**Kick-off: arc welding robot arm**

We build welding cells for small fabrication shops. They order from our catalogue and have no robot specialist. We need our own six-axis arm for gas-shielded arc welding, complete with wire feeder and torch. Plan on 300 a year.

**Work**
- 6 kg at the tool flange, with 1.4 m reach from the base's axis to the wrist's centre.
- At least 300° of turn about the base.
- At least 150°/s on the three main axes and 300°/s on the wrist axes.
- Return to a taught point within 0.1 mm.
- Torch rated 350 A at 60% duty, with 0.8 to 1.2 mm wire.

**Fit**
- The arm stands on our cell's bed plate, which has four M16 threads on a 300 mm square.
- The tool flange follows ISO 9409-1-40-4-M6, so that customers can fit other tools.
- The cell's cabinet holds the drives and the stop circuit. It supplies 220 V, and the motors may total 5.2 kW.
- The complete arm stays under 200 kg and can be slung from a shop crane.

**Conditions**
- Spatter, grinding dust and splashes: IP54.
- Leads and hoses must follow every movement without being pinched.
- The arm must not drop when power fails. The three main axes need hard stops that work without the controller.

**Service**
- A shop's own fitter must be able to change a motor without drawing the main harness out of the arm.
- If anything in the arm needs a battery, he must be able to change it without opening the power connections.

**Cost**
- Aim for €8,000 in parts and assembly, without cabinet and welding source.

Processes and suppliers are open. Show me the torque sums for each axis, and tell me plainly where the design is tight.

---

**What full stretch asks of the shoulder**

Reach comes from three lengths: 155 mm from waist to shoulder, 560 mm to the elbow, and 145 mm up and 670 mm forward to the wrist. That gives 155 + 560 + 686 = 1,401 mm.

I count the 6 kg on top of the torch. My estimates are 17 kg for the lower arm, 30 for the elbow with feeder, 10 for the forearm and 5 for wrist and torch. At full stretch the shoulder carries (17 × 0.26 + 30 × 0.60 + 10 × 1.0 + 5 × 1.33 + 6 × 1.34) × 9.81 = 460 N m. This sum governs the layout.

**One arm on one side, with the elbow motor at the elbow**

A parallel link would let the elbow's motor and reducer, 11.8 kg, sit at the shoulder. It would save 11.8 × 9.81 × 0.56 = 65 N m, but add rods and pivots and restrict folding. A 1.8 kW motor manages without it.

A forked lower arm would need a second bearing in line at each joint. A single-sided arm leaves its outer face free for the harness. The price is twist: some 500 N beyond the elbow acts about 116 mm from the shank's middle, or some 58 N m. Between its cable openings the arm is a closed hollow section, where that gives only 58,000 / (2 × 131 × 57 × 7) = 0.6 MPa.

The feeder could stand on the turret, but thin wire would then be pushed through a long torch cable. On the elbow its 3.6 kg costs the shoulder about 21 N m, which I accept.

**Six drives and what each has left**

| Axis | Needed, N m | Rated / peak, N m | Drive |
|---|---|---|---|
| J1 | 590 to accelerate | 490 / 1,225 | 1.8 kW, 123.7:1 |
| J2 | 460 to hold | 550 / 1,500 | 1.8 kW, 121:1 |
| J3 | 126, plus the elbow's own weight | 167 / 412 | 1 kW, 121:1 |
| J4 | 11 | 39 / 98 | 400 W, 80:1 |
| J5 | 11 | 18 / 43 | 100 W, 80:1 |
| J6 | 2 | 7 / 23 | 100 W, 50:1 |

J1 swings about 58 kg m² at full stretch; 175°/s in 0.3 s asks 58 × 10.2 = 590 N m. J2's rating is 5.7 × 121 × 0.8 = 550 N m. Lifting from rest at full stretch, with the same ramp and about 42 kg m² on its axis, it needs 460 + 42 × 10.2 = 890 N m, which is within its peak. J3's 126 N m is (10 × 0.45 + 5 × 0.75 + 6 × 0.765) × 9.81. Feeder and hood stand above that axis, so a dipped forearm brings it close to its rating. J4 and J5 carry 6 kg centred on the flange face and about 2 kg of torch and bracket: (6 × 0.095 + 2 × 0.26) × 9.81 = 11 N m. Those 2 kg, some 0.1 m off J6's axis, ask 2 N m of it.

The main axes use cycloidal reducers and the wrist strain-wave units, for low play and because their own bearings carry the links. Each of the six axis motors has a spring-applied brake and an absolute encoder.

**A waist that cables can pass through**

A motor on the waist's centre would block the cables. J1 therefore has a hollow reducer with the motor beside it, driving through a 30-tooth pinion and a 114-tooth wheel. A steel tube with a 48 mm bore carries power, signals, welding current and gas. The trunks are 0.9 m long between clamps, so ±165° twists them by 183° a metre.

From the turret a 40 mm sleeve enters the lower arm near the shoulder and leaves it near the elbow. A bracket in each recess aims it, leaving a free loop at each joint. The wrist's leads pass through the hollow J4 drive. The 95 mm² welding lead ends in an insulated feed-through at the elbow. A laminate shelf and two acetal bushes keep the live feeder and wire off the earthed arm.

**A wrist without bevel gears**

Driving J6 from the forearm would need a second shaft and gears through the bend. Its small motor fits in the wrist body and drives the reducer directly. J5's motor lies across the forearm and drives by belt under a side cover. J4's motor is beside its axis, with its belt under the rear cover.

**Castings where shape pays, plate where it does not**

At 300 a year, die-casting tools would not pay back, and milling hollow links from solid would waste most of the metal. Base and links are sand castings, milled at their joints. The base is grey iron, because weight at the floor does no harm. The turret is ductile iron, because it takes the shoulder's load and the stop. The castings from the lower arm outwards are A356 aluminium, because that weight loads J2.

The lower arm's shank is 138 × 64 mm with walls of about 7 mm. Its section modulus is near 88 cm³, so J2's 1,500 N m peak gives 17 MPa. Bending and twist at the open recesses, fatigue included, are still to be worked out. Cores need openings and firm support, and the two cable recesses provide both. Thick bosses behind thin walls need chills or a riser.

Flat covers, warning plates and the J4 and J5 motor plates are laser-cut. Shafts, bushes and flanges are turned. The torch bracket is milled from plate, apart from its turned spacer.

**Stops that the controller cannot override**

A steel dog under the turret meets a screw on the base. Steel bushes in urethane sleeves stop J2 forwards and J3 at both ends; a buffer stops J2 backwards.

The hood sets J3's upper limit. Its rear corner is 498 mm from the elbow axis, while the shoulder housing begins 451 mm away. A steel block on the lower arm stops the elbow at about 157°, just past its 155° range. At peak torque the block takes 412 / 0.103 = 4.0 kN.

J2's forward stop is harder. The arm's edge meets the bush on a lever of only 72 mm, so 1,500 N m becomes 21 kN. The bush is heat-treated 42CrMo4 for that reason.

**Building it and getting back in**

The J1 reducer, wheel and cable tube go into the turret first, and the turret goes onto the base. Shoulder drive and lower arm follow. The elbow is built on a bench and hung on the arm, then the forearm with its finished wrist. The harness is pulled through with bare crimped contacts, and plugs go on afterwards. Covers, feeder, hood and torch come last.

J1 to J3 motors unplug outside and J4's under the rear cover. J5 and J6 unplug at a block under the left side cover. The battery has its own small cover on the base. Three M10 eyebolt seats on the turret take the slings.

**Check against the brief**

- **Reach:** met, 1,401 mm.
- **Payload, 6 kg:** with its centre on the flange face, J2 holds it at full stretch, using 460 of 550 N m. J3's sum still needs the elbow's own centre of mass; then J3 is to be tested with the forearm dipped.
- **Turn about the base:** met, 330°.
- **Speed:** met by gearing. The main axes reach 175, 175 and 185°/s, the wrist 330, 360 and 600°/s, and every motor stays below its top speed. All six then run above their rated 3,000 rpm, so the torque left there is to be tested.
- **Return within 0.1 mm:** to be tested. No axis has an output encoder. At full stretch the wire's tip is about 1,820 mm from J1, and the J1 teeth alone can move it 0.16 / 85.5 / 32.5 × 1,820 = 0.10 mm when the waist reverses. That is the whole allowance, so the controller must bring the waist to every taught point from the same side.
- **Welding:** the bought torch and its cable are rated 350 A. The 60% duty and wire feeding from 0.8 to 1.2 mm are to be tested.
- **Bed plate and tool flange:** met, with four 18 mm holes on a 300 mm square, and four M6 on a 40 mm circle round a 25 mm pilot. With the arm upright, J2's peak also pushes the shoulder sideways with 1,500 / 42 × 460 / 9.81 = 1.7 kN. A pair of anchors then takes (1,500 + 1,700 × 0.505) / 0.3 = 7.9 kN, or 25 MPa; even grade 4.6 yields only at 240.
- **Supply:** met, 220 V and 2 × 1.8 + 1 + 0.4 + 2 × 0.1 = 5.2 kW. The feeder's 80 W comes from the welding source.
- **Mass:** met. The budget was 161 kg; the links add up to about 175 kg, over my budget but under 200.
- **Slinging:** seats provided; balance to be tested.
- **IP54:** missed at the feeder, whose hood is open in front and on the left; elsewhere to be tested. Gaskets, lip seals and O-rings are in place, except under the turret's box cover and sleeve plate and the base's floor plate, which need gaskets too. The hood needs a sealed door, a front wall far enough forward to clear the valve's gas hose, and seals round the torch plug, the liner and every lead. Wall and door also keep hands off the live feeder but add weight for J2 and J3.
- **Leads and hoses:** to be tested over the full range.
- **Power failure:** not shown yet. There is a brake on all six axes, and J2's must hold 460 / 121 = 3.8 N m at the motor. The supplier must state the brakes' torque; holding is to be tested.
- **Hard stops:** missed. They are fitted at both ends of J1 to J3, but all are too weak for a runaway arm. J2's forward stop, its seat and the arm's edge need a test at 21 kN. The 16 mm urethane buffer behind would take 1,500 / 0.125 = 12 kN, or 60 MPa, and be crushed. At full speed, rotors not counted, J2 brings ½ × 42 × 3.05² = 195 J, while the front bush's 2 mm of urethane takes at most 21 × 2 = 42 J at 21 kN. J1 brings ½ × 58 × 3.05² = 270 J to 10 mm buffers that take at most 1,225 / 0.183 = 6.7 kN, or 67 J. J3 brings ½ × (10 × 0.45² + 5 × 0.75² + 6 × 0.765²) × 3.23² = 44 J to a sleeve good for 4.0 × 2 = 8 J. All three axes need larger buffers with a longer stroke, which comes out of their ranges; J1 can spare 30°. Every stop must be worked out and tested for full speed and load.
- **Motor and battery service:** met for the battery by its separate cover. Every motor unplugs without disturbing the main harness; reaching the screws that hold the J2 and J3 input gears is to be tested. Each brake leaves with its motor, so a fitter who takes out J2's or J3's would drop the arm: all that hangs on the joint must first be slung from the shop crane or propped, and a yellow plate, screwed to the casting beside each of these two motors, says so. The model below still lacks the stronger stops, the closed hood and the three missing gaskets, and no arm may be released without them.
- **Cost:** not costed; parts and assembly must be priced against the €8,000 before release. Sand castings, shared motors on J1/J2 and J5/J6, one side-cover pattern and no output encoders serve it.

Some limits stay open. With the torch fitted, the controller normally holds J5 within 70° each way, although the joint itself reaches 130°. It also limits J3 according to J2, because the hood could meet the turret, and holds J4 and J6 together within 180° each way, because the torch cable has no more slack. Do these ranges suit your customers' work? The torch bracket has no shock sensor, so collisions rely on the drives tripping; it needs one unless they prove quick enough at full speed.

design.py (build123d, millimetres) builds the pieces and their assembly, and ends with product, the parts list, where each made piece names the folder of its shop programs. Its other words: bodies: what moves as one, the first standing still; joins: how the copies of a body hold; joints: a tree, each at 0 in the pose drawn; couples: gears, screws, belts and cables; cables: drawn only; order: each copy with the way it comes from, and how far; show: about six seconds of the product at work; stands: false if it is held, hung or bolted down; mounted: what a wall, door or bench holds; hosted: borne by the machine named in part_of; part_of: the larger machine; in_place: wound, tied or threaded where it sits; carries: the load of its use; yearly: how many are made in a year; spec: the ratings, loads, sizes and flows of such a product; drives: what moves each axis; tools: tool points with their payload; unit: two parts of one bought reducer or screw. Part 1 of 6:

FILE: design.py
"""Six-axis arc welding robot, 6 kg at 1.4 m, with wire feeder and torch."""

import math
from bisect import bisect
from functools import cache
from itertools import accumulate
from typing import NamedTuple

from build123d import *


# ---------------------------------------------------------------- axes
SHOULDER_X, SHOULDER_Z = 155, 505  # J2 from J1 and from the floor
ARM_LENGTH = 560  # J2 to J3
ELBOW_RISE = 145  # J3 to J4
WRIST_X = 670  # J3 to J5, along J4
FLANGE_X = 95  # J5 to the tool flange
FRONT = -90  # the base faces -y
WAIST, SHOULDER, ELBOW = 37, -23, 4.5
WAIST_RANGE, SHOULDER_RANGE, ELBOW_RANGE = (-165, 165), (-75, 135), (-83, 155)
ROLL_RANGE, BEND_RANGE, TWIST_RANGE = (-180, 180), (-130, 130), (-360, 360)

# Each link has x forward and y to the robot's left; the lower arm runs along its z.
ON_BASE = Location()
ON_TURRET = Rot(0, 0, FRONT + WAIST)
ON_ARM = ON_TURRET * Pos(SHOULDER_X, 0, SHOULDER_Z) * Rot(0, SHOULDER, 0)
ON_ELBOW = ON_ARM * Pos(0, 0, ARM_LENGTH) * Rot(0, -ELBOW, 0)
ON_FOREARM = ON_ELBOW * Pos(0, 0, ELBOW_RISE)
ON_WRIST = ON_FOREARM * Pos(WRIST_X, 0, 0)
ON_TOOL = ON_WRIST * Pos(FLANGE_X, 0, 0)

# ---------------------------------------------------------------- shop sizes
DRAFT = 1.5
STOCK = 3  # on cast faces that are machined
LEAD_IN = 0.5
EDGE_BREAK = 0.3  # on cut edges that a hand meets
PLAY = 0.04  # off the diameter of a pilot
PRESS = 0.02
SLIDE = 0.01  # at the ring of a ball bearing that floats
SHEET = 2
GASKET_T, GASKET_GAP = 1, 0.8  # flat rubber under the cast covers, squeezed 20%
ZERO_W, ZERO_DEPTH, ZERO_PIN = 5, 5, 4  # an axis is at zero when a key enters both its notches (J1 to J4), or a pin both its holes
FOAM_T, FOAM_GAP = 3, 2  # foam in a rebate under the flat covers, squeezed 33%
CLEARANCE = {3: 3.4, 4: 4.5, 5: 5.5, 6: 6.6, 8: 9, 10: 11, 12: 13.5, 16: 18}
COUNTERBORE = {3: 6.5, 4: 8, 5: 10, 6: 11, 8: 15, 10: 18, 12: 20}
PITCH = {3: 0.5, 4: 0.7, 5: 0.8, 6: 1, 8: 1.25, 10: 1.5, 12: 1.75, 16: 2}


# ---------------------------------------------------------------- sketching aids
def polar(r, angle, about=(0, 0)):
    return (about[0] + r * math.cos(math.radians(angle)), about[1] + r * math.sin(math.radians(angle)))


def circle_of(count, d, start=0):
    return tuple(polar(d / 2, start + 360 * k / count) for k in range(count))


def corners_of(w, h, about=(0, 0)):
    return [(about[0] + i * w / 2, about[1] + j * h / 2) for i, j in ((1, 1), (-1, 1), (-1, -1), (1, -1))]


def up(z, x=0, y=0):
    return Plane((x, y, z), x_dir=(1, 0, 0), z_dir=(0, 0, 1))


def down(z, x=0, y=0):
    return Plane((x, y, z), x_dir=(1, 0, 0), z_dir=(0, 0, -1))


def right(y, x=0, z=0):
    """Looks to the robot's right, -y; sketched in x and z."""
    return Plane((x, y, z), x_dir=(1, 0, 0), z_dir=(0, -1, 0))


def left(y, x=0, z=0):
    """Looks to the robot's left, +y; sketched in -x and z."""
    return Plane((x, y, z), x_dir=(-1, 0, 0), z_dir=(0, 1, 0))


def fore(x, y=0, z=0):
    """Looks forward; sketched in y and z."""
    return Plane((x, y, z), x_dir=(0, 1, 0), z_dir=(1, 0, 0))


def aft(x, y=0, z=0):
    """Looks back; sketched in -y and z."""
    return Plane((x, y, z), x_dir=(0, -1, 0), z_dir=(-1, 0, 0))


def sloping(angle, x, y, z):
    """Looks forward and up by the angle; sketched in y and up the slope."""
    c, s = polar(1, angle)
    return Plane((x, y, z), x_dir=(0, 1, 0), z_dir=(c, 0, s))


def flat_face(edges):
    face = Face(Wire(edges))
    return face if face.normal_at().Z > 0 else -face


def outline(*corners):
    """A face with straight sides through (x, y), or (x, y, radius) where the corner is round."""
    points, ends = [Vector(*c[:2]) for c in corners], []
    for k, (p, c) in enumerate(zip(points, corners)):
        a, b = (points[k - 1] - p).normalized(), (points[(k + 1) % len(points)] - p).normalized()
        r, half = c[2] if len(c) > 2 else 0, math.acos(a.dot(b)) / 2
        ends.append((p + a * (r / math.tan(half)), p + (a + b).normalized() * (r / math.sin(half) - r), p + b * (r / math.tan(half))) if r else (p, p,
                p))
    edges = []
    for before, (start, middle, end) in zip([ends[-1], *ends], ends):
        edges += [Edge.make_line(before[2], start)] if (start - before[2]).length > 1e-6 else []
        edges += [Edge.make_three_point_arc(start, middle, end)] if start != end else []
    return flat_face(edges)


def oblong(x0, x1, y0, y1, r=0):
    return outline((x0, y0, r), (x1, y0, r), (x1, y1, r), (x0, y1, r))


def disc(d, x=0, y=0):
    return Face(Wire.make_circle(d / 2, up(0, x, y)))


def band(*wheels):
    """The face inside a band that runs anticlockwise round circles (x, y, r); a circle with r below 0 presses it in."""
    sides = []
    for (x, y, r), (u, v, s) in zip(wheels, [*wheels[1:], wheels[0]]):
        sides.append(math.degrees(math.atan2(v - y, u - x) - math.acos(max(-1, min(1, (r - s) / math.hypot(u - x, v - y))))))
    edges = []
    for k, (x, y, r) in enumerate(wheels):
        sweep = (sides[k] - sides[k - 1]) % 360 - 360 * (r < 0)
        edges.append(Edge.make_three_point_arc(*(polar(r, sides[k - 1] + f * sweep, (x, y)) for f in (0, 0.5, 1))))
        u, v, s = wheels[(k + 1) % len(wheels)]
        a, b = polar(r, sides[k], (x, y)), polar(s, sides[k], (u, v))
        edges += [Edge.make_line(a, b)] if math.dist(a, b) > 1e-3 else []
    return flat_face(edges)


def slot(a, b, d):
    return band((*a, d / 2), (*b, d / 2))


def drafted(profile, plane, height, edge=0):
    """The profile drawn out of the plane with draft, its far edge rounded."""
    with BuildPart() as p:
        extrude(plane * profile, height, taper=DRAFT)
        if edge:
            fillet(p.faces().sort_by(Axis(plane.origin, plane.z_dir))[-1].edges(), edge)
    return p.part


def slab(profile, y0, y1, edge=0, parting=0):
    """A profile in x and z, drawn with draft from the parting out to y0 and to y1."""
    with BuildPart() as p:
        if y1 > parting:
            add(drafted(profile, right(parting), y1 - parting, min(edge, y1 - parting - 1)).mirror(right(parting)))
        if y0 < parting:
            add(drafted(profile, right(parting), parting - y0, min(edge, parting - y0 - 1)))
    return p.part


def turned(profile, plane=Plane.XY, mode=Mode.ADD):
    """Revolves (radius, height) points about the plane's normal."""
    revolve(plane * (Plane.XZ * outline(*profile)), Axis(plane.origin, plane.z_dir), mode=mode)


def blend_in(solid, r):
    """Adds the solid, with a fillet all along the junction."""
    add(solid)
    fillet(edges(Select.NEW), r)


def rod(d, z0, z1, plane=Plane.XY, mode=Mode.ADD):
    extrude(plane.offset(min(z0, z1)) * disc(d), abs(z1 - z0), mode=mode)


def prism(profile, z0, z1, plane=Plane.XY, mode=Mode.ADD):
    profiles = profile if isinstance(profile, list) else [profile]
    extrude([plane.offset(z0) * f for f in profiles], z1 - z0, dir=plane.z_dir, mode=mode)


def section(x, y0, y1, z0, z1, n):
    """The outline across X at x, widest at z = 0, the parting. n: 2 an ellipse, 3 full, 6 nearly square. Both halves lean in by the draft."""
    y, half, edges = (y0 + y1) / 2, (y1 - y0) / 2, []
    for high in (z1, z0):
        lean = math.tan(math.radians(DRAFT + 0.5)) * abs(high)
        turns = [k * math.pi / 400 for k in range(401)]
        rise = [abs(math.sin(t)) ** (2 / n) if 0 < k < 400 else 0 for k, t in enumerate(turns)]
        fine = [Vector(x, y + (half - lean * r) * math.copysign(abs(math.cos(t)) ** (2 / n), math.cos(t)), high * r) for t, r in zip(turns, rise)]
        run = [0, *accumulate((b - a).length for a, b in zip(fine, fine[1:]))]
        spots = [(bisect(run, s := run[-1] * k / 12) - 1, s) for k in range(1, 12)]
        points = [fine[0], *(fine[i] + (fine[i + 1] - fine[i]) * ((s - run[i]) / (run[i + 1] - run[i])) for i, s in spots), fine[-1]]
        ways = [Vector(0, -lean, way * high).normalized() * (run[-1] / 12) for way in (1, -1)]
        edges.append(Edge.make_spline(points, ways, parameters=list(range(13)), scale=False))
    return Wire(edges)


def even(rows, count=16):
    """Rows at even steps, on curves that pass through the given ones and never overshoot them."""
    steps = [math.hypot(b[0] - a[0], max(abs(v - u) for u, v in zip(a[1:5], b[1:5]))) for a, b in zip(rows, rows[1:])]
    rates = [[(v - u) / h for u, v in zip(a, b)] for a, b, h in zip(rows, rows[1:], steps)]
    slopes = [rates[0], *([2 * p * q / (p + q) if p * q > 0 else 0 for p, q in zip(a, b)] for a, b in zip(rates, rates[1:])), rates[-1]]
    out = []
    for i in range(count):
        s, k = i * sum(steps) / (count - 1), 0
        while k < len(steps) - 1 and s > steps[k]:
            s, k = s - steps[k], k + 1
        t, h = s / steps[k], steps[k]
        out.append([(1 + 2 * t) * (1 - t) ** 2 * a + t * (1 - t) ** 2 * h * p + t * t * (3 - 2 * t) * b + t * t * (t - 1) * h * q
                    for a, b, p, q in zip(rows[k], rows[k + 1], slopes[k], slopes[k + 1])])
    return out


def sculpted(rows, at=Plane.XY):
    """A smooth solid through rows (x, y0, y1, z0, z1, n) in the plane's axes."""
    return Solid.make_loft([at * section(*row) for row in even(rows)])


def inside(rows, wall):
    return [(x, y0 + wall, y1 - wall, z0 + wall, z1 - wall, n) for x, y0, y1, z0, z1, n in rows]


# ---------------------------------------------------------------- machined features
class Flat(NamedTuple):
    """A face or pocket floor: what stands over the area, up to the height, is milled away."""
    name: str
    plane: Plane
    area: Face
    height: float
    open: bool = False


class Seat(NamedTuple):
    """A round seat that is sunk into the plane."""
    name: str
    plane: Plane
    d: float
    depth: float
    lead_in: float = LEAD_IN


class LeadIn(NamedTuple):
    """The chamfer at the far mouth of a seat that is cut from the other side."""
    name: str
    plane: Plane
    d: float


class Holes(NamedTuple):
    """Drilled, tapped or reamed holes into the plane; sunk is a counterbore's diameter and depth."""
    name: str
    plane: Plane
    points: list
    d: float
    depth: float
    kind: str = "drill"
    through: bool = False
    sunk: tuple = ()
    pitch: float = 0


def tapped(name, plane, points, size, depth, through=False, pitch=0):
    return Holes(name, plane, points, size, depth, "tap", through, (), pitch or PITCH[size])


def passing(name, plane, points, size, depth, sunk=0):
    return Holes(name, plane, points, CLEARANCE[size], depth, "drill", True, (COUNTERBORE[size], sunk) if sunk else ())


def zero_notch(plane, r0, r1, angle=0, height=ZERO_DEPTH):
    """Its floor lies in the plane."""
    return Flat("zero notch", plane, Rot(0, 0, angle) * oblong(r0, r1, -ZERO_W / 2, ZERO_W / 2, 2.3), height)


def pilot_drill(holes):
    """Diameter and depth of the hole that is drilled for a tap or a reamer."""
    if holes.kind == "ream":
        return round(holes.d) - 0.2, holes.depth + 1
    return round((holes.d - holes.pitch + 0.001) * 20) / 20, holes.depth + 2 * holes.pitch


def machine(features):
    """Cuts the features from the piece that is being built."""
    for f in features:
        if isinstance(f, Flat):
            prism(f.area, 0, f.height, f.plane, Mode.SUBTRACT)
        elif isinstance(f, Seat):
            r = f.d / 2
            mouth = [(r, -f.lead_in), (r + f.lead_in, 0)] if f.lead_in else [(r, 0)]
            turned([(0, -f.depth), (r, -f.depth), *mouth, (0, 0)], f.plane, Mode.SUBTRACT)
        elif isinstance(f, LeadIn):
            turned([(0, -LEAD_IN), (f.d / 2, -LEAD_IN), (f.d / 2 + LEAD_IN, 0), (0, 0)], f.plane, Mode.SUBTRACT)
        else:
            r = f.d / 2
            profile = [(0, -f.depth), (r, -f.depth)]
            if f.kind in ("tap", "ream") and not f.through:
                d, depth = pilot_drill(f)
                profile = [(0, -depth - 0.18 * d), (d / 2, -depth), (d / 2, -f.depth), (r, -f.depth)]
            profile += [(r, -f.sunk[1]), (f.sunk[0] / 2, -f.sunk[1]), (f.sunk[0] / 2, 0)] if f.sunk else [(r, 0)]
            hole = Solid.revolve(Plane.XZ * outline(*profile, (0, 0)), 360, Axis.Z)
            add([f.plane.location * Pos(x, y) * hole for x, y in f.points], mode=Mode.SUBTRACT)


def stepped(start, *steps, hollow=False):
    """(radius, height) points of a turned outside or bore, from (diameter, end) steps; outer corners get a lead-in."""
    way = -1 if hollow else 1
    radii, heights = [d / 2 for d, _ in steps], [start, *(z for _, z in steps)]
    points = []
    for k, r in enumerate(radii):
        drops = [way * (r - radii[i]) if 0 <= i < len(radii) else 9 for i in (k - 1, k + 1)]
        a, b = (min(drop if drop < 1.5 * LEAD_IN else LEAD_IN, (heights[k + 1] - heights[k]) / 4) for drop in drops)
        points += [(r - way * a, heights[k]), (r, heights[k] + a)] if a > 0 else [(r, heights[k])]
        points += [(r, heights[k + 1] - b), (r - way * b, heights[k + 1])] if b > 0 else [(r, heights[k + 1])]
    return [p for k, p in enumerate(points) if not k or math.dist(p, points[k - 1]) > 1e-6]


def eased(points, size=0.8):
    """Fills the inside corners of a turned outside, which would crack in the quench."""
    out = points[:1]
    for (r0, z0), (r, z), (r1, z1) in zip(points, points[1:], points[2:]):
        hollow = (r0 > r and z0 == z and r1 == r) or (r1 > r and z1 == z and r0 == r)
        out += [(r + size * (r0 > r), z - size * (r1 > r)), (r + size * (r1 > r), z + size * (r0 > r))] if hollow else [(r, z)]
    return [*out, points[-1]]


class Turning(NamedTuple):
    """A lathe piece about z: its outside and its bore, both from the low end up."""
    outside: list
    bore: list

    @property
    def profile(self):
        return [*self.outside, *reversed(self.bore)]


def ring(inner, outer, z0, z1):
    return [(inner / 2, z0), (outer / 2, z0), (outer / 2, z1), (inner / 2, z1)]


def spur_outline(module, teeth, backlash):
    """Involute teeth of 20 degrees, the first on +x."""
    pitch = module * teeth / 2
    base, root, tip = pitch * math.cos(math.radians(20)), pitch - 1.25 * module, pitch + module

    def half(r):
        a = math.acos(min(base / r, 1))
        return math.degrees((math.pi * module / 2 - backlash) / (2 * pitch) + math.tan(math.radians(20)) - math.radians(20) - math.tan(a) + a)

    edges, step = [], 360 / teeth
    for at in (k * step for k in range(teeth)):
        edges += [Edge.make_three_point_arc(*(polar(r, at - half(r)) for r in (root, pitch, tip))),
                  Edge.make_line(polar(tip, at - half(tip)), polar(tip, at + half(tip))),
                  Edge.make_three_point_arc(*(polar(r, at + half(r)) for r in (tip, pitch, root))),
                  Edge.make_line(polar(root, at + half(root)), polar(root, at + step - half(root)))]
    return flat_face(edges)


# ================================================================ standard parts
CAP_HEAD = {3: (5.5, 2.5), 4: (7, 3), 5: (8.5, 4), 6: (10, 5), 8: (13, 6), 10: (16, 8), 12: (18, 10), 16: (24, 14)}  # head, key
BUTTON_HEAD = {3: (5.7, 1.65, 2), 4: (7.6, 2.2, 2.5), 5: (9.5, 2.75, 3), 6: (10.5, 3.3, 4)}  # head, height, key
WASHER = {4: (4.3, 9, 0.8), 5: (5.3, 10, 1), 6: (6.4, 12, 1.6)}
GLAND, POWER_GLAND = (16, 9.4, 19, 25), (20, 12.4, 24, 29)  # thread, bore, across flats, height


def hexagon(across_flats):
    return outline(*circle_of(6, across_flats / math.cos(math.radians(30))))


@cache
def make_screw(standard, size, length):
    r, c = size / 2, min(0.12 * size, 0.6)
    shank = [(0, -length), (r - c, -length), (r, c - length), (r, 0)]
    with BuildPart() as p:
        if standard == "ISO4762":
            (d, key), top = CAP_HEAD[size], size
            turned([*shank, (d / 2, 0), (d / 2, 0.9 * top), (d / 2 - 0.1 * top, top), (0, top)])
        elif standard == "ISO7380":
            d, top, key = BUTTON_HEAD[size]
            turned([*shank, (d / 2, 0), (d / 2, 0.55 * top, 0.4 * top), (0.65 * key, top), (0, top)])
        else:
            top, key = 0, size / 2
            turned([*shank, (0, 0)])
        prism(hexagon(key), top - 0.55 * (top or key), top, mode=Mode.SUBTRACT)
    return p.part


@cache
def make_ring(inner, outer, height):
    """A washer, a standoff or a plain ring on z = 0."""
    with BuildPart() as p:
        turned(ring(inner, outer, 0, height))
    return p.part


@cache
def make_nut(size, across_flats, height):
    with BuildPart() as p:
        prism(hexagon(across_flats), 0, height)
        Hole(size / 2)
    return p.part


@cache
def make_dowel(d, length):
    with BuildPart() as p:
        Cylinder(d / 2, length, align=(Align.CENTER, Align.CENTER, Align.MIN))
        chamfer(p.edges().filter_by(GeomType.CIRCLE), d / 10)
    return p.part


# Diamond locating pin DIN 6321 C. It clocks a part that a pilot centres, and forgives the distance between pilot and pin
PIN_HEAD, PIN_SHANK, PIN_LAND, PIN_WAIST, PIN_LEAD = (6, 7), (4, 6), 1, 5.2, 1.2


@cache
def make_diamond_pin():
    """Its shoulder lies on z = 0, and its two lands face y."""
    (d, high), (shank, long), land = PIN_HEAD, PIN_SHANK, PIN_LAND / 2
    r = (d - SLIDE) / 2
    with BuildPart() as p:
        turned([(0, 0), (r, 0), (r, high - PIN_LEAD), (r - 0.7, high), (0, high)])
        prism(outline((PIN_WAIST / 2, 0), (land, r), (land, d), (-land, d), (-land, r), (-PIN_WAIST / 2, 0), (-land, -r), (-land, -d), (land, -d),
                      (land, -r)), 0, high, mode=Mode.INTERSECT)
        turned([(0, -long), (shank / 2 - 0.4, -long), (shank / 2, 0.4 - long), (shank / 2, 0), (0, 0)])
    return p.part


def pin_hole(plane, at, press=PRESS):
    return Holes("diamond pin's hole", plane, [at], PIN_SHANK[0] - press, PIN_SHANK[1] + 1, "ream")


@cache
def make_o_ring(bore, cord=2):
    with BuildPart() as p:
        Torus((bore + cord) / 2, cord / 2)
    return p.part


def ring_groove(bore, z=0, at=(0, 0)):
    """In a face; it squeezes a 2 mm cord by 22%."""
    turned(ring(bore - 0.7, bore + 4.7, -1.55, 0), up(z, *at), Mode.SUBTRACT)


def make_bearing_ring(bore, outside, width, inner):
    """The inner ring, or the outer ring with its balls and seals."""
    race = bore + (outside - bore) / 3
    with BuildPart() as p:
        if inner:
            turned([(bore / 2, 0, 0.5), (race / 2, 0), (race / 2, 0.3 * width), (race / 2 - 0.6, width / 2), (race / 2, 0.7 * width),
                    (race / 2, width), (bore / 2, width, 0.5)])
        else:
            r, shield = race / 2 + 0.03, outside / 2 - (outside - bore) / 6
            turned([(outside / 2, 0, 0.5), (outside / 2, width, 0.5), (shield, width), (shield, width - 0.4), (r, width - 0.4), (r, 0.7 * width),
                    (r - 0.6, width / 2), (r, 0.3 * width), (r, 0.4), (shield, 0.4), (shield, 0)])
    return p.part


def make_lip_seal(shaft, outside, width):
    r, rim = shaft / 2, outside / 2
    with BuildPart() as p:
        turned([(r + 0.6, width), (rim, width), (rim, 0), (rim - 1.8, 0), (rim - 1.8, width - 2), (r + 2.2, width - 2), (r + 2.2, 1), (r + 0.6, 1),
                (r - 0.75, 2), (r + 0.6, 3)])
    return p.part


@cache
def make_gland(thread, bore, across_flats, height):
    r, neck, dome = bore / 2, thread / 2 - 0.4, thread / 2 + 2.6
    with BuildPart() as p:
        turned([(r, -8), (thread / 2, -8), (thread / 2, 0), (neck, 0), (neck, 5.5), (dome, 5.5), (dome, height - 4, 2), (neck, height), (r, height)])
        prism(hexagon(across_flats) - disc(bore), 0, 3.5)
    return p.part


@cache
def make_buffer(d, height, stud, length):
    with BuildPart() as p:
        turned([(0, -length), (stud / 2, -length), (stud / 2, 0), (d / 2, 0), (d / 2, height, 2), (0, height)])
    return p.part


# J2 and J3 are stopped by a steel bush in a urethane sleeve. Its seat in the casting takes the blow; the screw only keeps it in.
STOP_D, STOP_SUNK, STOP_PROUD, STOP_BOSS_D, STOP_SLEEVE_D = 18, 22, 24, 32, 22
STOP_SCREW_SEAT = STOP_PROUD - 7
STOP_BUSH = Turning(stepped(-STOP_SUNK, (STOP_D - PLAY, STOP_PROUD)),
                    stepped(-STOP_SUNK, (6.5, STOP_SCREW_SEAT), (COUNTERBORE[6], STOP_PROUD), hollow=True))


def stop_seat(plane):
    return [Flat("stop's boss", plane, disc(STOP_BOSS_D + 2), STOCK + 1), Seat("stop bush", plane, STOP_D, STOP_SUNK),
            tapped("stop screw", plane.offset(-STOP_SUNK), [(0, 0)], 6, 13)]


@cache
def make_stop_bush():
    with BuildPart() as p:
        turned(STOP_BUSH.profile)
    return p.part


@cache
def make_stop_sleeve():
    r = STOP_D / 2 - 0.2
    with BuildPart() as p:
        turned([(r, 0), (STOP_SLEEVE_D / 2, 0), (STOP_SLEEVE_D / 2, STOP_PROUD, 1), (r, STOP_PROUD)])
    return p.part


# ================================================================ servo motors: flange on z = 0, shaft to +z, sockets to +y
class Servo(NamedTuple):
    name: str
    frame: float
    circle: float  # of the four screws
    screw: int
    pilot: tuple  # diameter, height
    flange: float
    ends: tuple  # of stator, brake and encoder, behind the flange's face
    shaft: tuple  # diameter, length
    key: tuple  # width, depth of the keyway in the hub
    end_screw: int
    grams: tuple  # stator, rotor, brake, encoder

    @property
    def shoulder(self):
        return self.pilot[1] + 1

    @property
    def screws(self):
        return circle_of(4, self.circle, 45)

    @property
    def keyway(self):
        return oblong(0, self.shaft[0] / 2 + self.key[1], -self.key[0] / 2, self.key[0] / 2)

    @property
    def end_hole(self):
        return tapped("end screw", up(self.shaft[1]), [(0, 0)], self.end_screw, 2.5 * self.end_screw)

    @property
    def sockets(self):
        """Where the power and the encoder lead start: sockets on a 130 frame, flying leads on the smaller ones."""
        a, b, c = self.ends
        return [left(self.frame / 2 + 1, 0, -(a + b) / 2 if self.frame > 100 else 9 - a), left(0.35 * self.frame + 1, 0, -(b + c) / 2)]


LARGE_SERVO = Servo("AC servo motor 130 frame 220 V 1.8 kW 5.7 Nm at 3000 rpm, 4500 at most, 24 V brake, absolute encoder", 130, 145, 8, (110, 5), 14,
                    (114, 156, 192), (22, 55), (6, 2.8), 6, (5300, 2100, 1500, 400))
ELBOW_SERVO = Servo("AC servo motor 130 frame 220 V 1 kW 3.2 Nm at 3000 rpm, 4500 at most, 24 V brake, absolute encoder", 130, 145, 8, (110, 5), 14,
                    (106, 148, 184), (22, 55), (6, 2.8), 6, (3900, 1500, 1300, 400))
ROLL_SERVO = Servo("AC servo motor 60 frame 220 V 400 W 1.27 Nm at 3000 rpm, 6000 at most, 24 V brake, absolute encoder", 60, 70, 4, (50, 3), 7,
                   (78, 114, 136), (14, 30), (5, 2.3), 4, (800, 350, 450, 100))
WRIST_SERVO = Servo("AC servo motor 40 frame 220 V 100 W 0.32 Nm at 3000 rpm, 6000 at most, 24 V brake, absolute encoder", 40, 45, 3, (30, 2.5), 5,
                    (58, 88, 108), (8, 25), (3, 1.4), 3, (300, 120, 200, 60))
MOTOR_RING = 114  # bore of the O-ring in a 130 frame's flange
SOCKET_D, SOCKET_H = 23, 10


def servo_body(m):
    """Section of stator and brake: finned with ribs beside the screws if large, else square with its corners cut off for the screws."""
    if m.frame < 100:
        half, cut = m.frame / 2, 0.31 * m.frame
        return outline(*(c for x, y in corners_of(2, 2) for c in ((x * half, y * (half - cut), 1), (x * (half - cut), y * half, 1))[::int(x * y)]))
    r, corners = m.frame / 2, []
    for quarter in range(0, 360, 90):
        corners += [polar(depth, quarter + a + b) for a in range(-21, 22, 7) for depth, b in ((r - 4, -2.2), (r, -1.2), (r, 1.2), (r - 4, 2.2))]
        corners += [polar(depth, quarter + a)
                    for depth, a in ((r - 4, 26), (r + 7, 28), (r + 8, 33), (r - 2, 37), (r - 2, 53), (r + 8, 57), (r + 7, 62), (r - 4, 64))]
    return outline(*corners)


def servo_socket(m, plane, sunk):
    if m.frame < 100:
        rod(9, -sunk, 1, plane)
    else:
        prism(oblong(-16, 16, -16, 16, 3), -12, 0, plane)
        rod(SOCKET_D, 0, SOCKET_H, plane)


@cache
def make_stator(m):
    half, d = m.frame / 2, m.shaft[0] + 3
    with BuildPart() as p:
        prism(oblong(-half, half, -half, half, 0.14 * m.frame), -m.flange, 0)
        prism(servo_body(m), -m.ends[0], -m.flange)
        turned([(0, 0), *stepped(-2, (m.pilot[0] - PLAY, m.pilot[1]))[1:], (0, m.pilot[1])][1:] + [(0, -1.5)])
        rod(d + 0.06, -m.ends[0], m.pilot[1], mode=Mode.SUBTRACT)
        rod(m.frame / 2 + 1, 7.5 - m.ends[0], -m.flange - 3.9, mode=Mode.SUBTRACT)
        machine([passing("screws", up(0), m.screws, m.screw, m.flange)])
        if m.frame > 100:
            ring_groove(MOTOR_RING)
        else:
            servo_socket(m, m.sockets[0], 1)
    return p.part


@cache
def make_rotor(m):
    (d, length), (w, deep) = m.shaft, m.key
    with BuildPart() as p:
        turned([(0, -m.ends[1] - 6), *stepped(-m.ends[1] - 6, (d + 3, 7.6 - m.ends[0]), (m.frame / 2, -m.flange - 4), (d + 3, m.shoulder),
                                              (d - PLAY / 2, length)), (0, length)])
        prism(oblong(0, d / 2 + deep - 0.3, (PLAY / 2 - w) / 2, (w - PLAY / 2) / 2), m.shoulder + 2, length - 2)
        machine([m.end_hole])
    return p.part


@cache
def make_brake(m):
    with BuildPart() as p:
        prism(servo_body(m), -m.ends[1], -m.ends[0])
        if m.frame > 100:
            servo_socket(m, m.sockets[0], 1)
        Hole(m.shaft[0] / 2 + 2)
    return p.part


@cache
def make_encoder(m):
    r = 0.35 * m.frame
    with BuildPart() as p:
        turned([(0, -m.ends[2]), (r, -m.ends[2], 0.1 * r), (r, -m.ends[1]), (m.shaft[0] / 2 + 2, -m.ends[1]), (m.shaft[0] / 2 + 2, -m.ends[1] - 7),
                (0, -m.ends[1] - 7)])
        servo_socket(m, m.sockets[1], 5)
    return p.part


PLUG_RISE, PLUG_REACH = 19, 34


@cache
def make_motor_plug():
    """A keyed angle plug on z = 0; its lead leaves along +x."""
    with BuildPart() as p:
        turned([(0, 0), (14, 0), (14, 11), (12, 12), (12, PLUG_RISE + 10, 4), (0, PLUG_RISE + 10)])
        turned([(0, 0), (9, 0), (9, PLUG_REACH - 6), (7, PLUG_REACH), (0, PLUG_REACH)], fore(0, 0, PLUG_RISE))
        rod(SOCKET_D, 0, SOCKET_H, mode=Mode.SUBTRACT)
    return p.part


# ================================================================ reducers: output face on z = 0, body to -z
class Reducer(NamedTuple):
    name: str
    ratio: float
    output: float
    pilot: tuple  # diameters at the output's side and at the input's side
    flange: float
    stages: tuple  # depths at which the case starts, the flange starts, the flange ends, the case ends
    case_screws: tuple  # count, circle, size
    output_screws: tuple
    output_screw: int
    bore: float
    grams: int
    dowel: tuple = ()

    @property
    def case_points(self):
        return circle_of(self.case_screws[0], self.case_screws[1], 180 / self.case_screws[0])

    @property
    def output_holes(self):
        return tapped("output screws", up(0), self.output_screws, self.output_screw, 1.9 * self.output_screw)

    def seat(self, plane, stage):
        return plane.offset(-self.stages[stage])


J1_GEAR = Reducer("hollow cycloidal reducer size 50C, 490 Nm", 32.54, 160, (182, 182), 222, (8, 22, 54, 62), (8, 208, 10), circle_of(8, 120, 22.5),
                  10, 57, 14600, (60, 0))
J2_GEAR = Reducer("cycloidal reducer size 60N, 121:1, 600 Nm", 121, 136, (154, 154), 183, (6, 24, 48, 63.5), (16, 168, 8),
                  tuple((x, z) for x in (-45, 45) for z in (-28, 0, 28)), 12, 36, 8900, (0, -48))
J3_GEAR = Reducer("cycloidal reducer size 20E, 121:1, 167 Nm", 121, 105, (124, 124), 145, (6, 22, 42, 52), (16, 135, 6), circle_of(6, 68), 10, 36,
                  4700, (0, -34))
J4_GEAR = Reducer("hollow strain wave reducer size 25, 50:1, 39 Nm", 50, 78, (92, 88), 110, (3, 20, 32, 42), (12, 102, 4), circle_of(8, 62, 22.5), 5,
                  29, 1700)
J5_GEAR = Reducer("strain wave reducer size 17 with input shaft, 80:1, 22 Nm", 80, 49, (63, 58), 79, (3, 21, 29, 32), (6, 71, 4), circle_of(6, 27), 5,
                  0, 680)
J6_GEAR = Reducer("strain wave reducer size 14, 50:1, 7 Nm", 50, 42, (54, 50), 73, (3, 18, 26, 32), (6, 65, 4), circle_of(8, 34, 22.5), 3, 14, 520)
DOWEL, OUTPUT_RING = (6, 16), 42
MAIN_BEARING, MAIN_RACE = 10, 12  # width, and depth of its section


def reducer_case(g):
    """Pilots, flange and screw holes, which both kinds have."""
    a, b, c, d = g.stages
    turned([(0, -d), *stepped(-d, (g.pilot[1] - PLAY, -c), (g.flange, -b), (g.pilot[0] - PLAY, -a)), (0, -a)])
    machine([passing("case screws", up(-b), g.case_points, g.case_screws[2], c - b)])


def main_bearings(g):
    """Heights of the two main bearings' lower faces."""
    return -g.stages[0] - 7 - MAIN_BEARING, 1 - g.stages[3]


@cache
def make_pin_case(g):
    front, back = main_bearings(g)
    with BuildPart() as p:
        reducer_case(g)
        rod(g.output + MAIN_RACE, front, 0, mode=Mode.SUBTRACT)
        rod(g.output + MAIN_RACE, -g.stages[3], back + MAIN_BEARING, mode=Mode.SUBTRACT)
        Hole(g.output / 2 + 1)
        groove = -g.stages[2] - 4
        turned(ring(g.pilot[1] - 3.1, g.pilot[1], groove - 1.35, groove + 1.35), mode=Mode.SUBTRACT)
    return p.part


TUBE_SEAT, TUBE_RING = (84, 10), 60  # the cable tube's flange in J1's carrier; bore of its O-ring
TUBE_SCREWS = tapped("tube screws", up(-TUBE_SEAT[1]), circle_of(4, 73, 45), 4, 10)
SLEEVE_D, SLEEVE_DEPTH = 70, 52  # J1's centre gear in its carrier
CENTRE_BEARING = (SLEEVE_D, 90, 10)  # the gear runs in two 6814 bearings, one in the carrier and one in the turret
INNER_SHOULDER_D, OUTER_SHOULDER_D = 76, 85  # each bears on one ring only
J1_DRAIN, DRAIN_RING = (0, -60), 14  # old grease leaves J1 through its carrier's face, seen from below; bore of the O-ring there


@cache
def make_carrier(g):
    (front, back), end, waist = main_bearings(g), -g.stages[3] - 6, g.output - MAIN_RACE - 0.06
    with BuildPart() as p:
        turned([(g.bore / 2, end), *stepped(end, (g.output - 4, back - 0.05), (waist, back + MAIN_BEARING), (waist - 16, front),
                                            (waist, front + MAIN_BEARING + 0.05), (g.output - PLAY, 0)), (g.bore / 2, 0)])
        machine([g.output_holes, Holes("dowel", up(0), [g.dowel], DOWEL[0] + PRESS, 10)])
        if g is J1_GEAR:
            bearing = Seat("centre bearing", down(end), CENTRE_BEARING[1] + SLIDE, -end - SLEEVE_DEPTH + 0.1)
            relief = Seat("room under the inner ring", bearing.plane.offset(-bearing.depth), OUTER_SHOULDER_D, 1, 0)
            machine([Seat("cable tube", up(0), *TUBE_SEAT), TUBE_SCREWS, bearing, relief])
            ring_groove(TUBE_RING, -TUBE_SEAT[1])
            rod(8, front - 7, 0, up(0, *J1_DRAIN), Mode.SUBTRACT)
            rod(5, 0, 8, right(J1_DRAIN[1], J1_DRAIN[0], front - 3), Mode.SUBTRACT)
            ring_groove(DRAIN_RING, at=J1_DRAIN)
        else:
            ring_groove(OUTPUT_RING)
    return p.part


def make_main_bearing(g):
    return make_ring(g.output - MAIN_RACE, g.output + MAIN_RACE, MAIN_BEARING)


def disc_width(g):
    front, back = main_bearings(g)
    return (front - back - MAIN_BEARING) / 2


def make_cycloid_disc(g):
    return make_ring(g.output - MAIN_RACE - 16.06, g.output + 1.8, disc_width(g) - 0.5)


def make_output_seal(g):
    return make_lip_seal(g.output, g.output + MAIN_RACE, 6)


INPUT_FLOOR = 8


@cache
def make_input_gear():
    """The sun gear of J2 and J3, in the motor's coordinates."""
    m = LARGE_SERVO
    top = m.shaft[1] + INPUT_FLOOR
    with BuildPart() as p:
        turned([(0, m.shoulder), *stepped(m.shoulder, (34, top), (22, top + 12)), (0, top + 12)])
        prism([disc(m.shaft[0]), m.keyway], 0, m.shaft[1] + 0.3, mode=Mode.SUBTRACT)
        machine([passing("end screw", up(top + 12), [(0, 0)], m.end_screw, 12 + INPUT_FLOOR, 12)])
    return p.part


WHEEL_Z, WHEEL_T, WHEEL_HUB = 80, 12, 4  # J1's wheel, from the reducer's output face
WHEEL_SCREWS = circle_of(6, 88)
CENTRE_GEAR_HOLES = tapped("wheel screws", down(-WHEEL_Z), WHEEL_SCREWS, 5, 8, True)


def make_centre_gear():
    end = -WHEEL_Z - WHEEL_T - WHEEL_HUB - CENTRE_BEARING[2]
    with BuildPart() as p:
        turned([(29, end), *stepped(end, (SLEEVE_D, -WHEEL_Z), (100, 8 - WHEEL_Z), (INNER_SHOULDER_D, -SLEEVE_DEPTH - CENTRE_BEARING[2]),
                                    (SLEEVE_D, -SLEEVE_DEPTH)), (29, -SLEEVE_DEPTH)])
        machine([CENTRE_GEAR_HOLES])
    return p.part


OUTPUT_T, ROLLER_Z, ROLLER = 14, -9, 3.5
FLANGE_RING = 18  # bore of the O-ring that shuts J6's grease in, under the tool flange
GUARD_HOLES = tapped("guard screws", down(-J4_GEAR.stages[3]), circle_of(4, 66, 45), 3, 5.5, True)  # in J4's input cover


def flexspline_holes(g):
    return g.output_holes._replace(depth=6.5) if g is J6_GEAR else g.output_holes._replace(depth=OUTPUT_T, through=True)


def roller_section(g, play=0):
    r, s = g.output / 2, ROLLER + play
    return [(r - s, ROLLER_Z), (r, ROLLER_Z - s), (r + s, ROLLER_Z), (r, ROLLER_Z + s)]


def cup_end(g):
    return 6.5 - g.stages[3]


@cache
def make_circular_spline(g):
    with BuildPart() as p:
        reducer_case(g)
        rod(g.output + 0.2, cup_end(g) - 1, 0, mode=Mode.SUBTRACT)
        turned(roller_section(g), mode=Mode.SUBTRACT)
        Hole({J4_GEAR: 50, J5_GEAR: 11, J6_GEAR: 13}[g] / 2 + 0.03)
        if g is J5_GEAR:
            machine([Seat("pulley's hub", down(-g.stages[3]), 22, 4)])
        if g is J4_GEAR:
            machine([GUARD_HOLES])
    return p.part


@cache
def make_flexspline(g):
    r = g.output / 2 - PLAY / 2
    with BuildPart() as p:
        turned([(g.bore / 2, 0), (r - LEAD_IN, 0), (r, -LEAD_IN), (r, cup_end(g)), (r - 1, cup_end(g)), (r - 1, -OUTPUT_T), (g.bore / 2, -OUTPUT_T)])
        turned(roller_section(g, 0.05), mode=Mode.SUBTRACT)
        machine([flexspline_holes(g)])
        if g is J6_GEAR:
            ring_groove(FLANGE_RING)
    return p.part


def make_crossed_roller(g):
    with BuildPart() as p:
        turned(roller_section(g))
    return p.part


HUB_END = -48  # of J4's hollow input
HUB_HOLES = tapped("shaft screws", down(HUB_END), circle_of(6, 43), 3, 8)
J5_SHAFT_ROOT = -28.5
J5_SHAFT_HOLE = WRIST_SERVO.end_hole._replace(plane=down(J5_SHAFT_ROOT + WRIST_SERVO.shoulder - WRIST_SERVO.shaft[1]))
J6_MOTOR_DEPTH = 39  # its motor's face, from the output face


def make_wave_generator(g):
    m, z, d = WRIST_SERVO, cup_end(g), g.output - 2.3
    with BuildPart() as p:
        if g is J4_GEAR:
            turned([(g.bore / 2, HUB_END), *stepped(HUB_END, (50, z - 0.9), (d, z + 9), (38, -OUTPUT_T - 0.2)), (g.bore / 2, -OUTPUT_T - 0.2)])
            machine([Seat("shaft", HUB_HOLES.plane, 35, 2.5), HUB_HOLES])
        elif g is J5_GEAR:
            tip = J5_SHAFT_HOLE.plane.origin.Z
            turned([(0, tip), *stepped(tip, (m.shaft[0] - PLAY / 2, J5_SHAFT_ROOT), (11, z - 0.9), (d, z + 7), (11, -OUTPUT_T - 0.2)),
                    (0, -OUTPUT_T - 0.2)])
            prism(oblong(0, m.shaft[0] / 2 + m.key[1] - 0.3, (PLAY / 2 - m.key[0]) / 2, (m.key[0] - PLAY / 2) / 2), tip + 2, J5_SHAFT_ROOT - 2)
            machine([J5_SHAFT_HOLE])
        else:
            root, tip = m.shoulder - J6_MOTOR_DEPTH, m.shaft[1] - J6_MOTOR_DEPTH
            turned([(1.7, root), *stepped(root, (13, z - 0.9), (d, z + 7), (13, tip + 3)), (1.7, tip + 3)])
            prism([disc(m.shaft[0]), m.keyway], root, tip + 0.3, mode=Mode.SUBTRACT)
    return p.part


# ================================================================ belt drives, HTD 5M
BELT_PITCH, BELT_W, BELT_T, PITCH_LINE = 5, 9, 1.7, 0.57
GROOVE_W, GROOVE_H = 3.1, 2.1
SMALL_TEETH, LARGE_TEETH = 20, 32
TEETH_W, RIM_T = 10.5, 1.5


def pulley_d(teeth):
    return teeth * BELT_PITCH / math.pi - 2 * PITCH_LINE


def pulley_groove(teeth):
    """The middle line of the groove on +x."""
    r = pulley_d(teeth) / 2
    return (r - GROOVE_H + GROOVE_W / 2, 0), (r + GROOVE_W, 0)


def pulley_grooves(teeth, top):
    groove = slot(*pulley_groove(teeth), GROOVE_W)
    prism([Rot(0, 0, 360 * k / teeth) * groove for k in range(teeth)], top - TEETH_W, top, mode=Mode.SUBTRACT)


def pulley_top(m):
    return m.shaft[1] + 0.3


def small_pulley(m):
    """In its motor's coordinates."""
    top, d = pulley_top(m), pulley_d(SMALL_TEETH)
    return Turning(stepped(m.shoulder, (m.shaft[0] + 11, top - TEETH_W - RIM_T), (d + 4.3, top - TEETH_W), (d, top)),
                   stepped(m.shoulder, (m.shaft[0], top), hollow=True))


@cache
def make_small_pulley(m):
    with BuildPart() as p:
        turned(small_pulley(m).profile)
        prism(m.keyway, 0, pulley_top(m), mode=Mode.SUBTRACT)
        pulley_grooves(SMALL_TEETH, pulley_top(m))
    return p.part


def plate(profile, thickness, *cut_outs):
    """A flat piece on z = 0."""
    with BuildPart() as p:
        prism(profile, 0, thickness)
        prism(list(cut_outs), 0, thickness, mode=Mode.SUBTRACT)
    return p.part


def make_foam_frame(rebate, window):
    return plate(oblong(*inset(rebate, 0.5)), FOAM_T, oblong(*window))


def inset(box, by):
    x0, x1, y0, y1, r = box
    return x0 + by, x1 - by, y0 + by, y1 - by, r - by


def screw_holes(points, size):
    return [disc(CLEARANCE[size], x, y) for x, y in points]


@cache
def make_pulley_flange(m):
    return plate(disc(35), RIM_T, disc(CLEARANCE[m.end_screw]))


def make_belt(teeth, distance):
    """From a wheel at the origin to a small one on +x."""
    a, b = pulley_d(teeth) / 2 + 0.02, pulley_d(SMALL_TEETH) / 2 + 0.02
    return plate(band((0, 0, a + BELT_T), (distance, 0, b + BELT_T)), BELT_W, band((0, 0, a), (distance, 0, b)))


# ================================================================ base
FOOT, FOOT_T, ANCHORS = 340, 20, 300
RELIEF_W, RELIEF_H = 124, 6
DRUM_D, DRUM_TOP, DRUM_WALL = 330, 221, 7
DECK_Z, DECK_T, SEAT_D, CABLE_WAY = 170, 16, 176, 62  # the J1 reducer stands here
BAY_Y, BAY_W, BAY_TOP = 205, 220, 150  # connector housing
LUG_AT, LUG_W, LUG_TOP, STOP_R = 95, 60, 216, 183  # the lug for J1's stop screw
STOP_SEAT = up(LUG_TOP, *polar(STOP_R, LUG_AT))
J1_PLANE = down(DECK_Z)
PANEL_PLANE = left(BAY_Y, 0, 80)
PANEL_SIZE, PANEL_T = (208, 126), 4
PANEL_WINDOW, PANEL_REBATE = (-88, 88, -46, 46, 7), (-95, 95, -52, 52, 13)
PANEL_SCREWS = [(x, z) for x in (-88, 0, 88) for z in (-56, 56)]
BATTERY_PLANE, BATTERY_COVER = fore(108, 165, 90), (-33, 33, -54, 54, 5)  # the cell is changed here with the panel shut
BATTERY_WINDOW, BATTERY_SCREWS = (-23, 23, -45, 45, 6.5), corners_of(56, 72)
DRAIN_THREAD = 12
BASE_BOND, J1_ZERO = (-60, 0), 60  # the earth lead's screw under the deck; the notch in the rim
ANCHOR_SEAT = up(FOOT_T - 1.5)
CARRIER_SEAT = down(DECK_Z - DECK_T + 1)
GUTTER_T = 13
GUTTER_Z = DECK_Z - DECK_T + GUTTER_T
DECK_HOLES = tapped("clamping holes", up(GUTTER_Z), circle_of(8, 260), 10, GUTTER_T, True)  # hold the casting on the mill, and are plugged
DRAINS = [Holes("drain", Plane((*polar(DRUM_D / 2, a), GUTTER_Z + 4.5), z_dir=(*polar(1, a), 0)), [(0, 0)], 8, 19, "drill", True)
          for a in (65, 120)]  # out of the gutter
FLOOR_D, FLOOR_BAY = 350, (112, 204)  # the plate that closes the cable room from below
FLOOR_SCREWS = [*(at for at in circle_of(8, 336, 22.5) if at[1] > -100), (-106, -190), (106, -190)]  # seen from below


def drum_radius(z):
    return DRUM_D / 2 + (DRUM_TOP / 2 - z) * math.tan(math.radians(DRAFT - 0.3))  # the drum leans in by its draft

@cache
def base_skin():
    top = DRUM_TOP + STOCK
    inner = drum_radius(top) - DRUM_WALL
    with BuildPart() as p:
        turned([(0, -STOCK), (drum_radius(-STOCK), -STOCK), (drum_radius(top), top), (0, top)])
        blend_in(drafted(oblong(-BAY_W / 2 - 3, BAY_W / 2 + 3, 80, BAY_Y + 2 * STOCK, 8), up(-STOCK), BAY_TOP + STOCK, 3), 6)
        add(drafted(oblong(-FOOT / 2, FOOT / 2, -FOOT / 2, FOOT / 2, 5), up(-STOCK), FOOT_T + STOCK, 1.5))
        add(drafted(Rot(0, 0, LUG_AT) * oblong(150, STOP_R + 18, -LUG_W / 2, LUG_W / 2, 10), up(BAY_TOP - 5), LUG_TOP + STOCK - BAY_TOP + 5,
                    2))
        turned([(0, DECK_Z + 7), (SEAT_D / 2, DECK_Z + 7), (SEAT_D / 2 + 1, GUTTER_Z, 4), (inner - 2, GUTTER_Z, 6), (inner + 0.3, top + 1),
                (0, top + 1)], mode=Mode.SUBTRACT)
    return p.part


@cache
def base_room():
    """The cable room under the deck"""
    under = DECK_Z - DECK_T
    with BuildPart() as p:
        turned([(0, -STOCK), (drum_radius(-STOCK) - DRUM_WALL, -STOCK), (drum_radius(under) - DRUM_WALL, under, 8), (82, under), (76, under - 2),
                (0, under - 2)])
        add(drafted(oblong(10 - BAY_W / 2, BAY_W / 2 - 10, 70, BAY_Y - 7, 10), up(-STOCK), BAY_TOP + STOCK - 10, 4))
    return p.part


@cache
def base_casting():
    with BuildPart() as p:
        add(base_skin())
        add(base_room(), mode=Mode.SUBTRACT)
    return p.part


def base_features():
    reach, anchors = FOOT / 2 + 50, corners_of(ANCHORS, ANCHORS)
    return [
        Flat("feet", down(0), oblong(-reach, reach, -reach - 30, reach, 25), STOCK, True),
        Flat("relief along x", down(RELIEF_H), oblong(-reach, reach, -RELIEF_W / 2, RELIEF_W / 2, 25), RELIEF_H),
        Flat("relief along y", down(RELIEF_H), oblong(-RELIEF_W / 2, RELIEF_W / 2, -reach - 30, reach, 25), RELIEF_H),
        Flat("floor plate's seat", down(RELIEF_H), disc(FLOOR_D + 2), RELIEF_H),
        Flat("floor plate's seat under the bay", down(RELIEF_H), oblong(-FLOOR_BAY[0] - 10, FLOOR_BAY[0] + 10, -reach - 20, -100, 11), RELIEF_H),
        tapped("floor plate's screws", down(RELIEF_H), FLOOR_SCREWS, 4, 8),
        *[Seat("anchor hole", down(0, x, y), CLEARANCE[16], FOOT_T + 1, 0) for x, y in anchors],
        Flat("under the carrier screws", CARRIER_SEAT, disc(146), STOCK),
        passing("carrier screws", CARRIER_SEAT, J1_GEAR.output_screws, 10, DECK_T + 8),
        tapped("grease drain", CARRIER_SEAT, [J1_DRAIN], DRAIN_THREAD, DECK_T + 6, True, 1.5),
        tapped("earth screw", CARRIER_SEAT, [BASE_BOND], 5, 10),
        Flat("rim", up(DRUM_TOP), disc(DRUM_D + 12), STOCK),
        zero_notch(up(DRUM_TOP - ZERO_DEPTH), 150, 168, J1_ZERO),
        Flat("stop screw's seat", STOP_SEAT, disc(28), STOCK),
        tapped("stop screw", STOP_SEAT, [(0, 0)], 16, 34),
        Flat("reducer's pad", up(DECK_Z + 4), disc(SEAT_D + 14), 4),
        Seat("J1 carrier", up(DECK_Z + 4), J1_GEAR.output, 4),
        Seat("cable way", up(DECK_Z), CABLE_WAY, DECK_T + 1),
        pin_hole(up(DECK_Z), J1_GEAR.dowel, PRESS / 2),
        *[Flat("under an anchor's head", up(ANCHOR_SEAT.origin.Z, x, y), disc(28), 2) for x, y in anchors],
        Flat("panel face", PANEL_PLANE, oblong(-150, 150, -110, 80, 10), 2 * STOCK + 1),
        Flat("window", PANEL_PLANE.offset(-16), oblong(*PANEL_WINDOW), 16),
        Flat("gasket's rebate", PANEL_PLANE.offset(-FOAM_GAP), oblong(*PANEL_REBATE), FOAM_GAP),
        tapped("panel screws", PANEL_PLANE, PANEL_SCREWS, 5, 12, True),
        Flat("battery cover's face", BATTERY_PLANE, oblong(-34, 52, -56, 76, 6.5), 5),
        Flat("battery window", BATTERY_PLANE.offset(-13), oblong(*BATTERY_WINDOW), 13),
        tapped("battery cover's screws", BATTERY_PLANE, BATTERY_SCREWS, 4, 7),
    ]


@cache
def make_base():
    with BuildPart() as p:
        add(base_casting())
        machine([DECK_HOLES, *DRAINS, *base_features()])
    return p.part


# The four trunks lie in a slack coil under the deck. From the clamp on the floor plate to the clamp in the turret they are 0.9 m long,
# and at J1 = 0 they are untwisted, so the ends of its range twist them by about 180 degrees a metre
TRUNKS = [(20, -8.5, 6.5), (14, 12.5, 4), (18, 1, -11.5), (8, 15, -8)]  # power, signal, welding current, gas: diameter and place in the bundle
COIL_R, COIL_Z = 125, 31
COIL = [*((COIL_R, a, COIL_Z, a + 90, 0) for a in range(150, 331, 60)), (124, 31, 34, 125, 4), (103, 63, 40, 187, 9), (64, 91, 59, 238, 25),
        (19, 125, 97, 287, 48), (0, 0, 150, 310, 90)]  # the bundle's middle: radius, angle, height, bearing, rise
TRUNK_CLAMP_W, TRUNK_CLAMP_T, TRUNK_CLAMP_SCREWS = 56, 20, [(-22, 0), (22, 0)]
TRUNK_CLAMP_HOLES = tapped("screws", right(RELIEF_H - COIL_Z), TRUNK_CLAMP_SCREWS, 5, 9)
HARNESS_CLAMP_D, HARNESS_CLAMP_Z, HARNESS_CLAMP_T = 56, 302, 12
CABLE_BUSH = Turning(stepped(-DECK_T, (CABLE_WAY - 0.2, 0), (CABLE_WAY + 3, 5.8)), [(26, -DECK_T), (22, 4 - DECK_T), (22, 4.8), (23, 5.8)])


def across_bundle(r, angle, z, bearing, rise):
    """Its z runs along the trunks, towards the turret."""
    return Pos(*polar(r, angle), z) * Rot(0, 0, bearing) * sloping(rise, 0, 0, 0).location


def make_floor_plate():
    """Seen from below."""
    half, (side, back) = FOOT / 2 - 1, FLOOR_BAY
    under_clamp = [polar(COIL_R + x, -COIL[0][1]) for x, _ in TRUNK_CLAMP_SCREWS]
    return plate((disc(FLOOR_D) & oblong(-half, half, -half, half)) + oblong(-side, side, -back, 0, 4), SHEET, *screw_holes(FLOOR_SCREWS, 4),
                 *screw_holes(under_clamp, 5))


def make_trunk_clamp():
    half, high = TRUNK_CLAMP_W / 2, COIL_Z - RELIEF_H
    with BuildPart() as p:
        prism(outline((-half, -high), (half, -high), (half, high, 8), (-half, high, 8)) - [disc(*trunk) for trunk in TRUNKS], -TRUNK_CLAMP_T / 2,
              TRUNK_CLAMP_T / 2)
        machine([TRUNK_CLAMP_HOLES])
    return p.part


def make_cable_bush():
    """Keeps the trunks off the edges of deck and tube; its collar is shut in under the tube."""
    with BuildPart() as p:
        turned(CABLE_BUSH.profile)
    return p.part


def make_harness_clamp():
    with BuildPart() as p:
        turned([(0, 0), *stepped(0, (HARNESS_CLAMP_D + 0.6, HARNESS_CLAMP_T)), (0, HARNESS_CLAMP_T)])
        prism([disc(*trunk) for trunk in TRUNKS], 0, HARNESS_CLAMP_T, mode=Mode.SUBTRACT)
    return p.part


# The connector panel
MULTIPLES, WELD_SOCKET, GAS_INLET, DRAIN_OUTLET, EARTH_STUD = [(2, 0), (-66, 0)], (63, -20), (74, 32), (46, 32), (-32, 0)
WELD_THREAD, BULKHEAD = 30, (14, 19, 14, 18)  # the fittings for gas and grease: thread, across flats, height, length
MULTIPLE_SCREWS = corners_of(32, 83)
BOARD_SIZE, BOARD_T, STANDOFF_H = (40, 84), 1.6, 12
BOARD_SCREWS, BOARD_HOLE, BOARD_PLUG_Y = corners_of(32, 76), 3.2, -34
CELL_AT, CELL_PEGS = (-9, 27), [(6, -2.75), (-6, -49.25)]  # the cell holder's plus pin, and its pegs from there


def make_connector_panel():
    w, h = PANEL_SIZE
    with BuildPart() as p:
        prism(oblong(-w / 2, w / 2, -h / 2, h / 2, 5), 0, PANEL_T)
        prism([*screw_holes(PANEL_SCREWS, 5), *(Pos(*at) * oblong(-17.5, 17.5, -33, 33, 2) for at in MULTIPLES),
               disc(WELD_THREAD + 0.5, *WELD_SOCKET), *(disc(BULKHEAD[0] + 0.5, *at) for at in (GAS_INLET, DRAIN_OUTLET))], 0, PANEL_T,
              mode=Mode.SUBTRACT)
        machine(panel_holes())
    return p.part


def panel_holes():
    top = up(PANEL_T)
    return [tapped("connector screws", top, [(x + u, y + v) for x, y in MULTIPLES for u, v in MULTIPLE_SCREWS], 4, PANEL_T, True),
            tapped("earth screw", top, [EARTH_STUD], 5, PANEL_T, True)]


STANDOFF_HOLES = Holes("standoffs", up(SHEET), BOARD_SCREWS, 4.2, SHEET, "drill", True)


def make_battery_cover():
    with BuildPart() as p:
        add(plate(oblong(*BATTERY_COVER), SHEET, *screw_holes(BATTERY_SCREWS, 4)))
        machine([STANDOFF_HOLES])
    return p.part


def make_battery_gasket():
    return plate(oblong(*BATTERY_COVER), GASKET_T, oblong(*BATTERY_WINDOW), *screw_holes(BATTERY_SCREWS, 4))


@cache
def make_multiple_socket():
    """Bulkhead housing size 10B with its insert and its two locking levers."""
    with BuildPart() as p:
        prism(oblong(-21, 21, -46.5, 46.5, 3), 0, 4)
        prism(oblong(-19, 19, -36, 36, 5), 4, 28)
        prism(oblong(-17, 17, -32, 32, 3), -22, 0)
        for turn in (0, 180):
            prism(Rot(0, 0, turn) * (oblong(-28.5, 28.5, 12, 50, 5) - oblong(-26.5, 26.5, 0, 48, 3)), 12, 24)
            rod(8, -27.5, 27.5, fore(0, polar(20, 90 + turn)[1], 18))
        prism(oblong(-16, 16, -31, 31, 3), 12, 28, mode=Mode.SUBTRACT)
        prism(screw_holes(MULTIPLE_SCREWS, 4), 0, 4, mode=Mode.SUBTRACT)
    return p.part


def make_bulkhead(thread, head, height, length, bore):
    """A socket or fitting with a hexagon on z = 0 and its thread to -z."""
    with BuildPart() as p:
        turned([(bore / 2, -length), (thread / 2, -length), (thread / 2, 0), (head / 2 - 1, 0), (head / 2 - 1, height, 1.5), (bore / 2, height)])
        prism(hexagon(head) - disc(bore), 0, 5)
    return p.part


def make_drain_outlet():
    with BuildPart() as p:
        add(make_bulkhead(*BULKHEAD, 6))
        rod(GREASE_PLUG[0], 1, BULKHEAD[2], mode=Mode.SUBTRACT)
    return p.part


TAG_T, TAG_REACH, TAG_H = 0.8, 9.5, 12


def make_earth_lug():
    with BuildPart() as p:
        prism(band((0, 0, 4.5), (-TAG_REACH, 0, 2.6)) - disc(WASHER[5][0]), 0, TAG_T)
        turned(ring(3, 4.6, 0, TAG_H), up(0, -TAG_REACH))
    return p.part


def make_battery_board():
    w, h = BOARD_SIZE
    return plate(oblong(-w / 2, w / 2, -h / 2, h / 2), BOARD_T, *(disc(BOARD_HOLE, x, y) for x, y in BOARD_SCREWS),
                 *(Pos(*CELL_AT) * disc(2.65, x, y) for x, y in CELL_PEGS))


# J1 drive
J1_MODULE, J1_WHEEL_TEETH, J1_PINION_TEETH, BACKLASH = 1.5, 114, 30, 0.08
J1_MOTOR_ANGLE, J1_MOTOR_Z = 110, 305
J1_MOTOR_AT = polar(J1_MODULE * (J1_WHEEL_TEETH + J1_PINION_TEETH) / 2, J1_MOTOR_ANGLE)
TUBE_D, TUBE_LENGTH, TUBE_FLANGE = 56, 122, 4
TUBE_NOSE_D, TUBE_NOSE = 52, 6  # the cone that opens the seal's lip as the tube goes through it
CABLE_TUBE = Turning([*stepped(0, (TUBE_SEAT[0] - PLAY, TUBE_FLANGE), (TUBE_D, TUBE_LENGTH))[:-2], (TUBE_D / 2, TUBE_LENGTH - TUBE_NOSE),
                      (TUBE_NOSE_D / 2, TUBE_LENGTH)], stepped(0, (48, TUBE_LENGTH), hollow=True))
CABLE_TUBE_HOLES = [passing("screws", down(0), TUBE_SCREWS.points, 4, TUBE_FLANGE)]
J1_WHEEL = Turning(eased(stepped(0, (J1_MODULE * (J1_WHEEL_TEETH + 2), WHEEL_T), (INNER_SHOULDER_D, WHEEL_T + WHEEL_HUB))),
                   stepped(0, (SLEEVE_D + PLAY, WHEEL_T + WHEEL_HUB), hollow=True))
J1_WHEEL_HOLES = [passing("screws", up(WHEEL_T), WHEEL_SCREWS, 5, WHEEL_T, 5.5)]
PINION_W, PINION_TOP = 15, LARGE_SERVO.shaft[1] + 0.5
J1_PINION = Turning(eased(stepped(LARGE_SERVO.shoulder, (36, PINION_TOP - PINION_W), (J1_MODULE * (J1_PINION_TEETH + 2), PINION_TOP))),
                    stepped(LARGE_SERVO.shoulder, (LARGE_SERVO.shaft[0], PINION_TOP), hollow=True))
END_WASHER_T = 3


def make_cable_tube():
    with BuildPart() as p:
        turned(CABLE_TUBE.profile)
        machine(CABLE_TUBE_HOLES)
    return p.part
